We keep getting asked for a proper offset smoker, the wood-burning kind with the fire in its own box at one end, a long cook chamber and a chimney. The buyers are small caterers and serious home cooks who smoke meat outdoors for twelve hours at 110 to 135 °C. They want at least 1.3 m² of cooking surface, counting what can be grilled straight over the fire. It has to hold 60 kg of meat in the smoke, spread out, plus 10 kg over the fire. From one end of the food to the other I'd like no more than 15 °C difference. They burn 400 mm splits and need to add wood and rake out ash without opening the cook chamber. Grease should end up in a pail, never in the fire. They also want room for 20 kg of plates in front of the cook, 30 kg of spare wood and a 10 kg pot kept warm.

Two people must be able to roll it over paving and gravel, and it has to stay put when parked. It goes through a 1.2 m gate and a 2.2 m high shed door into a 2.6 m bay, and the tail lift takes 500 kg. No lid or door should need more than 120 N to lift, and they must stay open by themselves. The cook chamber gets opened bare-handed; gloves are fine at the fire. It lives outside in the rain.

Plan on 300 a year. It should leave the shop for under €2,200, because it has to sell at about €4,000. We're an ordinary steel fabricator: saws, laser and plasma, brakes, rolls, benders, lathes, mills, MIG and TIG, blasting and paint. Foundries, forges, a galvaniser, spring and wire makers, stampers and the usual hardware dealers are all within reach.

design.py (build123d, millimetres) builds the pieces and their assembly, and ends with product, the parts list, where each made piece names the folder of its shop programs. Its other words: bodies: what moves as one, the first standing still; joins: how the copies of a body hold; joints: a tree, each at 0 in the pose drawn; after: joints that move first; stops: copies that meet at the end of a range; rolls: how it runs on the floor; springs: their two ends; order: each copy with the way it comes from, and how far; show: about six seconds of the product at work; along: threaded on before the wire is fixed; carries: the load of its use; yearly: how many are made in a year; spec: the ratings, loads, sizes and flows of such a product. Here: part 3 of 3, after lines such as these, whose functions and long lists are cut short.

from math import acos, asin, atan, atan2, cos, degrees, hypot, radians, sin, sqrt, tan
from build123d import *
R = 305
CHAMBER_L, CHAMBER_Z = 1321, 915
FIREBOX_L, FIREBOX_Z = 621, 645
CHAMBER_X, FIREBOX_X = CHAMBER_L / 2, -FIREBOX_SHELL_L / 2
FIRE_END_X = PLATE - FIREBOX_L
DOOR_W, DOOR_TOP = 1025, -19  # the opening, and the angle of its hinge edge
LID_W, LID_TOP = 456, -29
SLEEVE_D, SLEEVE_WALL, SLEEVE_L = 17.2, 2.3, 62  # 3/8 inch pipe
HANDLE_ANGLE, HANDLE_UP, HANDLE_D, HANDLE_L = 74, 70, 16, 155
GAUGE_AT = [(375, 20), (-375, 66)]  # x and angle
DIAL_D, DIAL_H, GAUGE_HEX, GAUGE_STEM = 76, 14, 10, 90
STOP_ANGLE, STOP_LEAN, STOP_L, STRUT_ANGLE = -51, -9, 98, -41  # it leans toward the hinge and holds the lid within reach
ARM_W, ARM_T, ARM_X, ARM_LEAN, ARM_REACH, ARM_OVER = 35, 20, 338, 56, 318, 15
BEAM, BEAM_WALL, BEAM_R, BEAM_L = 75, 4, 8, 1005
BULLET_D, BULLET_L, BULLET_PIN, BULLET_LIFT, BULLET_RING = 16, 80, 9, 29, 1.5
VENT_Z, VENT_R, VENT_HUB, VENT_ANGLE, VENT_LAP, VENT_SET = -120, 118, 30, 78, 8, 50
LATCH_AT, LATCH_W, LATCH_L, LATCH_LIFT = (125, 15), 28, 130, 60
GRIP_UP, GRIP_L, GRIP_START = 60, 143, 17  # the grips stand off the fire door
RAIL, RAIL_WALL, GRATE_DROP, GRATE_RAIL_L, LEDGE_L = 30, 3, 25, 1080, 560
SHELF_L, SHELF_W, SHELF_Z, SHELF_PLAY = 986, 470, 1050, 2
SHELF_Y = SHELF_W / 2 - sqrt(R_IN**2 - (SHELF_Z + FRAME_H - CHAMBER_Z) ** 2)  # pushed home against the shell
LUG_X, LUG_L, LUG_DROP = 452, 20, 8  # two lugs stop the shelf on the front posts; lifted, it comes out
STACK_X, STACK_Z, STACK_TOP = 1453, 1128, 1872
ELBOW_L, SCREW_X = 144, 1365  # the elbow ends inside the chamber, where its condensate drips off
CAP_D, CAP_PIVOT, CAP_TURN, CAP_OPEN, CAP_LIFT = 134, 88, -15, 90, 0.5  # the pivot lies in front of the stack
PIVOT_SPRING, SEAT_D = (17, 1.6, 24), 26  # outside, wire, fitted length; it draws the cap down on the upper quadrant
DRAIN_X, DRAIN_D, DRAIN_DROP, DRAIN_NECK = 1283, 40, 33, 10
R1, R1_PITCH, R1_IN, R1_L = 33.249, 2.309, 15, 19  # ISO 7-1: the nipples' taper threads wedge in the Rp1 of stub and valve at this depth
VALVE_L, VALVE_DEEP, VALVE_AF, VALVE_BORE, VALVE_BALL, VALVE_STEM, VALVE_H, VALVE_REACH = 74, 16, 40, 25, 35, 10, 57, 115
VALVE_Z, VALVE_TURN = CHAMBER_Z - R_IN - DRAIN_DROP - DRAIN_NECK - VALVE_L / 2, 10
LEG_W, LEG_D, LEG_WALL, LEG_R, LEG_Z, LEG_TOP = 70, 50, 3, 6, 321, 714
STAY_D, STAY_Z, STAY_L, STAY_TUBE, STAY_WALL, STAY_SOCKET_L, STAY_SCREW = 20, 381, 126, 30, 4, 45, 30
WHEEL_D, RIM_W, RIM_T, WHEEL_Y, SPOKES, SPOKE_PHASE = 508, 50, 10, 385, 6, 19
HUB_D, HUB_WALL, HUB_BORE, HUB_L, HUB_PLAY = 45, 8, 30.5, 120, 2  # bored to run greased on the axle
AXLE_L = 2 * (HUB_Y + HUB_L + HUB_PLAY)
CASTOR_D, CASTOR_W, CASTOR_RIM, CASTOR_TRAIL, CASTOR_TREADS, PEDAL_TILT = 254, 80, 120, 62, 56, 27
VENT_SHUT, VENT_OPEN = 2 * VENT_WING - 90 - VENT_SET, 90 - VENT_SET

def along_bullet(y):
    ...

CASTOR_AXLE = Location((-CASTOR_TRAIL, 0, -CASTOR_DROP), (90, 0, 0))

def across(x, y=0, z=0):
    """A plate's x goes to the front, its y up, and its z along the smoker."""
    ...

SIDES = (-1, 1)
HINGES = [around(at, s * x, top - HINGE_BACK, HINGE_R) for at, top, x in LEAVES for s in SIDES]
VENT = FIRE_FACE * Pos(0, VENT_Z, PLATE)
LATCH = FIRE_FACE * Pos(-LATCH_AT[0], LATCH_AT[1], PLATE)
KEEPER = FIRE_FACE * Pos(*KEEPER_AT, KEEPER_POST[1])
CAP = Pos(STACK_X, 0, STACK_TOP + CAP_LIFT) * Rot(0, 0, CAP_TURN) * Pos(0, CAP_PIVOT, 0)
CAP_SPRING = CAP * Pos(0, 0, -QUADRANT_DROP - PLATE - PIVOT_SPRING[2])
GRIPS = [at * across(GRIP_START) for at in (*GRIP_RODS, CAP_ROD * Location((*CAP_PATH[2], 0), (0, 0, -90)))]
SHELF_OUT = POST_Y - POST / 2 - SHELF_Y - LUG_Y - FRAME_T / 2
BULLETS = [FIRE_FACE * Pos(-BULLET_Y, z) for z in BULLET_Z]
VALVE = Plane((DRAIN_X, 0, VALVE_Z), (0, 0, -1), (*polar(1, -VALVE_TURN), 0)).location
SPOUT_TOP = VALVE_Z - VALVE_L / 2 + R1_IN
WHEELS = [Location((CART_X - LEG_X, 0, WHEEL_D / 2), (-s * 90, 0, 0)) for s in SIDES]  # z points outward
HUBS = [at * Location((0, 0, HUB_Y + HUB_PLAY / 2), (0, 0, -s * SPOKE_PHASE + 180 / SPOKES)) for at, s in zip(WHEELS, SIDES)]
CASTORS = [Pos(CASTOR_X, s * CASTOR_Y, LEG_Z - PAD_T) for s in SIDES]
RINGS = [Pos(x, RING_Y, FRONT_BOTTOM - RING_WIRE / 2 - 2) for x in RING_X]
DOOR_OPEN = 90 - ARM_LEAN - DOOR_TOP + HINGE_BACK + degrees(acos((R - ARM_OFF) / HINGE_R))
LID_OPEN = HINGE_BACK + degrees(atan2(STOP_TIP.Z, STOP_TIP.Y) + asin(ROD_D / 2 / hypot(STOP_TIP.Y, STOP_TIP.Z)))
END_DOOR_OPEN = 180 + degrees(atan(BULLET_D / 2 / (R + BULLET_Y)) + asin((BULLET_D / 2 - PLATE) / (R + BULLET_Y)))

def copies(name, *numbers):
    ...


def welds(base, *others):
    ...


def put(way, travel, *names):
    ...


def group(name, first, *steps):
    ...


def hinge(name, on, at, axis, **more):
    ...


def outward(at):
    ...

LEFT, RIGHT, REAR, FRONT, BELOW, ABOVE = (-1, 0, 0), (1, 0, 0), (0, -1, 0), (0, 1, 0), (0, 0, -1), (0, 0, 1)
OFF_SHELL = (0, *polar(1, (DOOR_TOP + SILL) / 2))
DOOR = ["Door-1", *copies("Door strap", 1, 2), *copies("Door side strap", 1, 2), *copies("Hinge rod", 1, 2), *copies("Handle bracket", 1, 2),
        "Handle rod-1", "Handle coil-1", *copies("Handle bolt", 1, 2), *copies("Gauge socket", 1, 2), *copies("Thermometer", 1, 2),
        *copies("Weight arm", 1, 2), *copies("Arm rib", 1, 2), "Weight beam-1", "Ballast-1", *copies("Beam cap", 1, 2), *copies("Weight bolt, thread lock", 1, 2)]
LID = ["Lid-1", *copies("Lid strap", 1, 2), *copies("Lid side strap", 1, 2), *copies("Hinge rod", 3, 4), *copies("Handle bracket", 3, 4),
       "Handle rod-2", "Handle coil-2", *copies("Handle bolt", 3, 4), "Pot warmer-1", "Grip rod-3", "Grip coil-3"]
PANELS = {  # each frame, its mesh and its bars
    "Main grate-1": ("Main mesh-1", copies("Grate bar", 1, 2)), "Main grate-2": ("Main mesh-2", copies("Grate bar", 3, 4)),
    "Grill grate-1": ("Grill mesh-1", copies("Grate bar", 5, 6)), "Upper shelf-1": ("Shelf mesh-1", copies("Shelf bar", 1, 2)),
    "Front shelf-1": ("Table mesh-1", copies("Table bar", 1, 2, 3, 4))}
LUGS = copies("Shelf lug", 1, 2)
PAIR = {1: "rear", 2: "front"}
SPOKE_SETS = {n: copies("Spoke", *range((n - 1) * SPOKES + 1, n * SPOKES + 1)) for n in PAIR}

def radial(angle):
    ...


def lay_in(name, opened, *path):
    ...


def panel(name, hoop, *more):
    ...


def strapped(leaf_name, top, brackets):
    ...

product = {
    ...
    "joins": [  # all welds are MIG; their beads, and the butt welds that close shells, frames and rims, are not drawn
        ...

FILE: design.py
        *welds("Stack-1", "Stack elbow-1", *copies("Cap quadrant", 1, 2)),
        *welds("Stack stub-1", "Screw boss-1"),
        *welds("Stay socket-1", "Screw boss-2"),
        *welds("Cap handle-1", "Stack cap-1", "Spring seat-1"),
        *welds("Stack cap-1", "Cap pin-1"),
        *[join for hoop, (sheet, bars) in PANELS.items() for join in welds(hoop, sheet, *bars)],

        *welds("Shelf bar-1", *LUGS),
        *[[f"Handle coil-{n}", f"Handle rod-{n}", "press"] for n in (1, 2)],
        *[[f"Grip coil-{n}", rod, "clamp"] for n, rod in enumerate(("Grip rod-1", "Grip rod-2", "Grip rod-3", "Cap handle-1"), 1)],
        *welds("Spout-1", "Pail hook-1"),
        *[join for n, legs in ((1, (1, 2)), (2, (3, 4))) for name in ("Saddle", "Cross angle") for join in welds(f"{name}-{n}", *copies("Leg", *legs))],
        *[join for n in range(1, 5) for join in welds(f"Leg-{n}", *copies("Crush tube", 2 * n - 1, 2 * n))],
        *welds("Leg-1", "Rail tab-1", "Axle hanger-2"),
        *welds("Leg-2", "Axle hanger-1"),
        *welds("Leg-3", "Castor pad-1", "Gusset-1"),
        *welds("Leg-4", "Castor pad-2", "Gusset-2", "Rail tab-2"),
        *[[f"Gusset-{n}", f"Castor pad-{n}", "weld"] for n in PAIR],
        *welds("Axle-1", *copies("Axle hanger", 1, 2)),
        *welds("Cross angle-1", "Stay pin-1"),
        *welds("Front rail-1", *copies("Ring clip", 1, 2)),
        *[join for n in PAIR for name in ("Hub", "Rim") for join in welds(f"{name}-{n}", *SPOKE_SETS[n])],
        *[[f"Main grate-{n}", f"Grate rail-{m}", "rests"] for n in (1, 2) for m in (1, 2)],
        *[["Grill grate-1", f"Grill ledge-{n}", "rests"] for n in (1, 2)],
        *[["Log grate-1", f"Grill ledge-{n}", "rests"] for n in (3, 4)],
        *[["Front shelf-1", f"Shelf bracket-{n}", "rests"] for n in (1, 2)],
        *[[plate, "Chamber shell-1", "rests"] for plate in ("Heat plate-1", "Tuning plate-1")],
    ],

    "joints": [
        hinge("door", "frame", HINGES[0], RIGHT, range=[0, DOOR_OPEN], holds_by="hand"),
        hinge("lid", "frame", HINGES[2], RIGHT, range=[0, LID_OPEN], holds_by="hand"),
        hinge("end door", "frame", BULLETS[0] * along_bullet(0), ABOVE, range=[0, END_DOOR_OPEN], after={"latch": LATCH_LIFT}, lifts_off=True),
        # with the end door open, the latch can also sink by LATCH_DROP onto its lower pin
        hinge("latch", "end door", LATCH, RIGHT, range=[0, LATCH_LIFT], holds_by="hand"),
        hinge("butterfly", "end door", VENT, LEFT, range=[VENT_SHUT, VENT_OPEN], holds_by=["Butterfly-1", "End door-1"]),
        hinge("door keeper", "frame", KEEPER, RIGHT, holds_by=["Door keeper-1", "Keeper post-1"]),
        hinge("cap", "frame", CAP, BELOW, range=[0, CAP_OPEN], holds_by=["Stack cap-1", "Cap quadrant-1"]),
        {"name": "shelf", "type": "slide", "on": "frame", "moves": "shelf", "at": [CHAMBER_X, SHELF_Y, SHELF_Z], "axis": FRONT,
         "range": [0, SHELF_OUT], "after": {"door": DOOR_OPEN}},
        hinge("drain", "frame", VALVE, -outward(VALVE), range=[0, 90]),
        *[hinge(f"{side} wheel", "frame", WHEELS[n - 1] * Pos(0, 0, WHEEL_Y), FRONT) for n, side in PAIR.items()],
        *[hinge(f"{side} castor fork", "frame", CASTORS[n - 1], ABOVE) for n, side in PAIR.items()],
        *[hinge(f"{side} castor wheel", f"{side} castor fork", CASTORS[n - 1] * CASTOR_AXLE, FRONT) for n, side in PAIR.items()],
        *[hinge(f"{side} castor pedal", f"{side} castor fork", CASTORS[n - 1] * CASTOR_AXLE, REAR, range=[0, 2 * PEDAL_TILT]) for n, side in PAIR.items()],
        *[hinge(f"ring {n}", "frame", RINGS[n - 1], RIGHT, slack=True) for n in (1, 2)],
    ],
    "stops": [{"joint": joint, "at": at, "between": [first, second]} for joint, at, first, second in (
        ("door", 0, "Door strap-2", "Chamber shell-1"), ("door", DOOR_OPEN, "Weight arm-1", "Chamber shell-1"),
        ("lid", 0, "Lid strap-2", "Firebox shell-1"), ("lid", LID_OPEN, "Lid strap-1", "Lid stop-1"),
        ("end door", 0, "End door-1", "Fire end-1"), ("end door", END_DOOR_OPEN, "End door-1", "Fire end-1"),
        ("latch", 0, "Latch-1", "Catch-1"), ("latch", LATCH_LIFT, "Latch-1", "Latch pin-1"),
        ("butterfly", VENT_SHUT, "Butterfly-1", "Latch pin-3"), ("butterfly", VENT_OPEN, "Butterfly-1", "Latch pin-3"),
        ("cap", 0, "Cap pin-1", "Cap quadrant-1"), ("cap", CAP_OPEN, "Cap pin-1", "Cap quadrant-1"),
        ("shelf", 0, "Upper shelf-1", "Chamber shell-1"), ("shelf", SHELF_OUT, "Shelf lug-1", "Rail post-2"))],
    "springs": [{"copy": "Pivot spring-1", "from": ["frame", list((CAP_SPRING * Pos(0, 0, PIVOT_SPRING[2])).position)], "to": ["cap", list(CAP_SPRING.position)]}],
    "rolls": {"along": RIGHT, "wheels": [*[[f"{side} wheel", f"Rim-{n}"] for n, side in PAIR.items()],
                                         *[[f"{side} castor wheel", f"Castor wheel-{n}"] for n, side in PAIR.items()]]},
    "order": [
        # Weldments; each is painted before anything is screwed to it
        group("fire wall", "Fire wall-1", put(RIGHT, 40, *copies("Rail post", 1, 2), "Stay socket-1"), put(ABOVE, 20, "Screw boss-2")),
        group("stack end", "Stack end-1", put(RIGHT, 80, "Stack stub-1", "Gauge socket-3"), put(LEFT, 40, *copies("Rail post", 3, 4)), put(ABOVE, 20, "Screw boss-1"),
              put(RIGHT, 40, "Push handle-1"), put((1, 0, -1), 40, *copies("Brace", 1, 2))),
        group("door", "Door-1", *strapped("Door", DOOR_TOP, (1, 2)), put(ABOVE, 40, *copies("Weight arm", 1, 2)), put(ABOVE, 40, *copies("Arm rib", 1, 2)),
              *[put(radial(angle), 40, f"Gauge socket-{n}") for n, (x, angle) in enumerate(GAUGE_AT, 1)]),
        group("lid", "Lid-1", *strapped("Lid", LID_TOP, (3, 4)), put(ABOVE, 80, "Pot warmer-1"), put(radial(HANDLE_ANGLE), 40, "Grip rod-3")),
        group("body", "Chamber shell-1",
              put(RIGHT, CHAMBER_L, *copies("Grate rail", 1, 2)), put(BELOW, 60, "Drain stub-1", *copies("Mount plate", 1, 2)),
              put(REAR, 60, *copies("Guard lug", 1, 2)), put(FRONT, 100, *copies("Shelf bracket", 1, 2)), put(LEFT, 250, "@fire wall"), put(RIGHT, 250, "@stack end"),
              put(FRONT, 2 * R, *copies("Shelf rail", 1, 2)),  # set on their posts to a gauge, once the ends are welded in
              put(LEFT, 40, "Firebox shell-1"), put(LEFT, FIREBOX_L, *copies("Grill ledge", 1, 2, 3, 4)), put(LEFT, 40, "Fire end-1"),
              put(LEFT, 40, "Catch-1", "Keeper post-1", *copies("Bullet hinge pin", 1, 2)),
              put(ABOVE, 40, *copies("Hinge pad", 1, 2, 3, 4)), put(ABOVE, 40, *copies("Hinge sleeve", 1, 2, 3, 4)),
              put(radial(STRUT_ANGLE), 60, "Stop strut-1"), put(REAR, 60, "Lid stop-1"), put(OFF_SHELL, 300, "@door"), put(OFF_SHELL, 300, "@lid"),
              put(LEFT, SLEEVE_L + 10, *copies("Hinge rod", 1, 3)), put(RIGHT, SLEEVE_L + 10, *copies("Hinge rod", 2, 4))),
        group("weight", "Weight beam-1", put(RIGHT, BEAM_L, "Ballast-1"), put(LEFT, 20, "Beam cap-1"), put(RIGHT, 20, "Beam cap-2")),
        group("guard", "Guard-1", put(LEFT, 40, "Guard side-1"), put(RIGHT, 40, "Guard side-2")),
        group("butterfly", "Butterfly-1", put(LEFT, 20, "Grip rod-1")),
        group("latch", "Latch-1", put(LEFT, 20, "Grip rod-2")),
        group("end door", "End door-1", put(LEFT, 30, *copies("Latch pin", 1, 2, 3), *copies("Pivot stud", 1, 2), *copies("Bullet hinge barrel", 1, 2)),
              put(LEFT, 30, "@butterfly"), put(LEFT, 30, "@latch"), put(LEFT, 25, *copies("Pivot washer", 1, 2)),
              put(LEFT, 22, *copies("Pivot nut", 1, 2)), put(LEFT, 15, *copies("Pivot nut", 4, 5))),
        group("cap", "Stack cap-1", put(ABOVE, 20, "Cap pin-1")),
        group("cap handle", "Cap handle-1", put(ABOVE, 280, "Spring seat-1"), put(ABOVE, 280, "Pivot spring-1")),
        group("stack", "Stack-1", put(BELOW, 150, "Stack elbow-1"), put(FRONT, 60, *copies("Cap quadrant", 1, 2)), put(BELOW, 250, "@cap handle"), put(ABOVE, 50, "@cap")),
        *[panel(f"main grate {n}", f"Main grate-{n}") for n in (1, 2)],
        panel("grill grate", "Grill grate-1"), panel("upper shelf", "Upper shelf-1", put(BELOW, 20, *LUGS)), panel("front shelf", "Front shelf-1"),
        group("spout", "Spout-1", put(REAR, 20, "Pail hook-1")),
        group("wheel end", "Saddle-1", put(FRONT, 30, "Leg-1"), put(REAR, 30, "Leg-2"), put(RIGHT, 80, "Cross angle-1", "Rail tab-1"),
              put(FRONT, LEG_D, *copies("Crush tube", 1, 2, 3, 4)), put(LEFT, 30, "Stay pin-1"), put(BELOW, 40, *copies("Axle hanger", 1, 2)), put(REAR, AXLE_L, "Axle-1")),
        group("castor end", "Saddle-2", put(REAR, 30, "Leg-3"), put(FRONT, 30, "Leg-4"), put(LEFT, 80, "Cross angle-2", "Rail tab-2"),
              put(FRONT, LEG_D, *copies("Crush tube", 5, 6, 7, 8)), put(BELOW, 30, *copies("Castor pad", 1, 2)), put(RIGHT, 80, *copies("Gusset", 1, 2))),
        group("front rail", "Front rail-1", *[put(BELOW, 30, f"Ring clip-{n}", f"Tie ring-{n}") for n in (1, 2)]),
        *[group(f"{side} wheel", f"Hub-{n}", put(FRONT, HUB_L, *SPOKE_SETS[n]), put(FRONT, HUB_L, f"Rim-{n}"),
                put(outward(HUBS[n - 1] * across(0)), 10, f"Grease nipple-{n}")) for n, side in PAIR.items()],
        # Cart
        {"put": ["@wheel end"]},
        put(RIGHT, 60, "Lower shelf-1"), put(RIGHT, 60, "@castor end"),
        put(ABOVE, 30, *copies("Shelf bolt", 1, 2, 3, 4)), put(BELOW, 20, *copies("Shelf nut", 1, 2, 3, 4)),
        put(REAR, 70, "Rear rail-1"), put(FRONT, 70, "@front rail"),
        put(REAR, 70, *copies("Rail screw", 1, 2, 3, 4)), put(FRONT, 20, *copies("Rail nut", 1, 2, 3, 4)),
        put(FRONT, 70, *copies("Rail screw", 5, 6, 7, 8)), put(REAR, 20, *copies("Rail nut", 5, 6, 7, 8)),
        put(ABOVE, 40, *copies("Tab bolt", 1, 2)), put(BELOW, 30, *copies("Tab nut", 1, 2)),
        put(REAR, 20, "Nameplate-1"), put(REAR, 20, *copies("Rivet", 1, 2, 3)),
        *[put(way, HUB_L + 30, name) for n, way in ((1, REAR), (2, FRONT))
          for name in (f"Thrust washer-{n}", f"@{PAIR[n]} wheel", f"Hub washer-{n}", f"Hub bolt, thread lock-{n}")],
        *[put(BELOW, 40, *[f"Castor {part}-{n}" for part in ("plate", "fork", "wheel", "pedal")]) for n in PAIR],
        put(BELOW, 30, *copies("Castor bolt", *range(1, 9))), put(ABOVE, 20, *copies("Castor nut", *range(1, 9))),
        # The body is lowered on the saddles and slid onto the stay
        {"put": ["@body"], "path": [[-STAY_SOCKET_L, 0, 0], [0, 0, 450]]},
        {"put": copies("Mount bolt", 1, 2, 3, 4), "path": [[-75, 0, 0], [0, 0, -120]]},
        {"put": copies("Mount nut", 1, 2, 3, 4), "path": [[100, 0, 0], [0, 0, -120]]}, put(ABOVE, 30, "Stay screw-1"),
        put(radial(90 - ARM_LEAN), 40, "@weight"), put(radial(-90 - ARM_LEAN), 40, *copies("Weight bolt, thread lock", 1, 2)),
        *[group(f"handle {n}", f"Handle rod-{n}", put(RIGHT, HANDLE_L, f"Handle coil-{n}")) for n in (1, 2)],
        *[put(radial(HANDLE_ANGLE), 40, f"@handle {n}") for n in (1, 2)],
        put(LEFT, 30, *copies("Handle bolt", 1, 3)), put(RIGHT, 30, *copies("Handle bolt", 2, 4)),
        *[put(radial(angle), GAUGE_STEM, f"Thermometer-{n}") for n, (x, angle) in enumerate(GAUGE_AT, 1)],
        put(ABOVE, BULLET_LIFT + 2, *copies("Bullet hinge ring", 1, 2)),
        {"put": ["@end door"], "path": [[0, 0, BULLET_LIFT + 2], [-60, 0, 0]]},
        put(LEFT, 30, "Door keeper-1"), put(LEFT, 25, "Pivot washer-3"), put(LEFT, 22, "Pivot nut-3"), put(LEFT, 15, "Pivot nut-6"),
        put(RIGHT, ELBOW_L, "@stack"), put(ABOVE, 30, "Stack screw-1"), put(RIGHT, 20, "Probe plug-1"),
        *[put(outward(at), GRIP_L, f"Grip coil-{n}") for n, at in enumerate(GRIPS, 1)],
        put(BELOW, 30, "Drain nipple-1"), put(BELOW, 30, "Valve body-1", "Valve lever-1"), put(BELOW, 30, "@spout"),
        # Loose pieces
        lay_in("Heat plate-1", DOOR, (0, 0, 180), (152, 0, 0), (0, 650, 0)),
        lay_in("Tuning plate-1", DOOR, (0, 0, 180), (0, 650, 0)),
        *[lay_in(f"@main grate {n}", DOOR, (0, 0, 45), (-s * 150, 0, 0), (0, 650, 0)) for n, s in zip((1, 2), SIDES)],
        lay_in("@upper shelf", DOOR, (0, SHELF_OUT - 5, 0), (0, 0, LUG_DROP - RAIL_WALL + 0.5), (0, 400, 0)),
        lay_in("Log grate-1", LID, (0, 0, 240), (0, 650, 0)),
        lay_in("@grill grate", LID, (0, 0, 45), (0, 650, 0)),
        put(ABOVE, 30, "@front shelf"),
        # The guard comes last, so that the door is free while the loose pieces go in
        put(REAR, 300, "@guard"), put(LEFT, 30, *copies("Guard bolt", 1, 2)), put(RIGHT, 30, *copies("Guard bolt", 3, 4)),
    ],
    "show": [
        {"move": {"roll": 300}, "seconds": 1},
        {"move": {"lid": LID_OPEN, "latch": LATCH_LIFT, "cap": CAP_OPEN}, "seconds": 1},
        {"move": {"door": DOOR_OPEN, "end door": 100}, "seconds": 1.2},
        {"move": {"shelf": SHELF_OUT}, "seconds": 0.7},
        {"move": {"shelf": 0, "end door": 0}, "seconds": 0.8},
        {"move": {"door": 0, "lid": 0, "latch": 0}, "seconds": 1.2},
        {"move": {"butterfly": VENT_OPEN, "cap": CAP_OPEN / 2, "drain": 90}, "seconds": 0.8},
    ],
    "carries": [{"on": copies("Main grate", 1, 2), "newtons": 400}, {"on": ["Upper shelf-1"], "newtons": 200},
                {"on": ["Grill grate-1"], "newtons": 100}, {"on": ["Log grate-1"], "newtons": 150}, {"on": ["Pot warmer-1"], "newtons": 100},
                {"on": ["Front shelf-1"], "newtons": 200}, {"on": ["Lower shelf-1"], "newtons": 300}],
    "spec": {
        "size": [2327, 1115, None], "grams": 438000, "use": "outdoor",  # nominal size and mass
        "hot": {"Log grate-1": 600, "Firebox shell-1": 350, "Lid-1": 300, "End door-1": 300, "Chamber shell-1": 135},
        "flows": [
            {"of": "air", "bar": 0, "in": [FIRE_END_X + 50, 0, FIREBOX_Z + VENT_Z], "out": [STACK_X, 0, STACK_TOP - 40],
             "open": {"butterfly": VENT_OPEN, "cap": CAP_OPEN}, "bore": 50},
            # the valve alone; the nipples above and below it are plain bores
            {"of": "grease", "bar": 0, "in": [DRAIN_X, 0, VALVE_Z + VALVE_L / 2 - R1_IN], "out": [DRAIN_X, 0, SPOUT_TOP],
             "open": {"drain": 0}, "shut": {"drain": 90}, "bore": 20},
        ],
    },
}
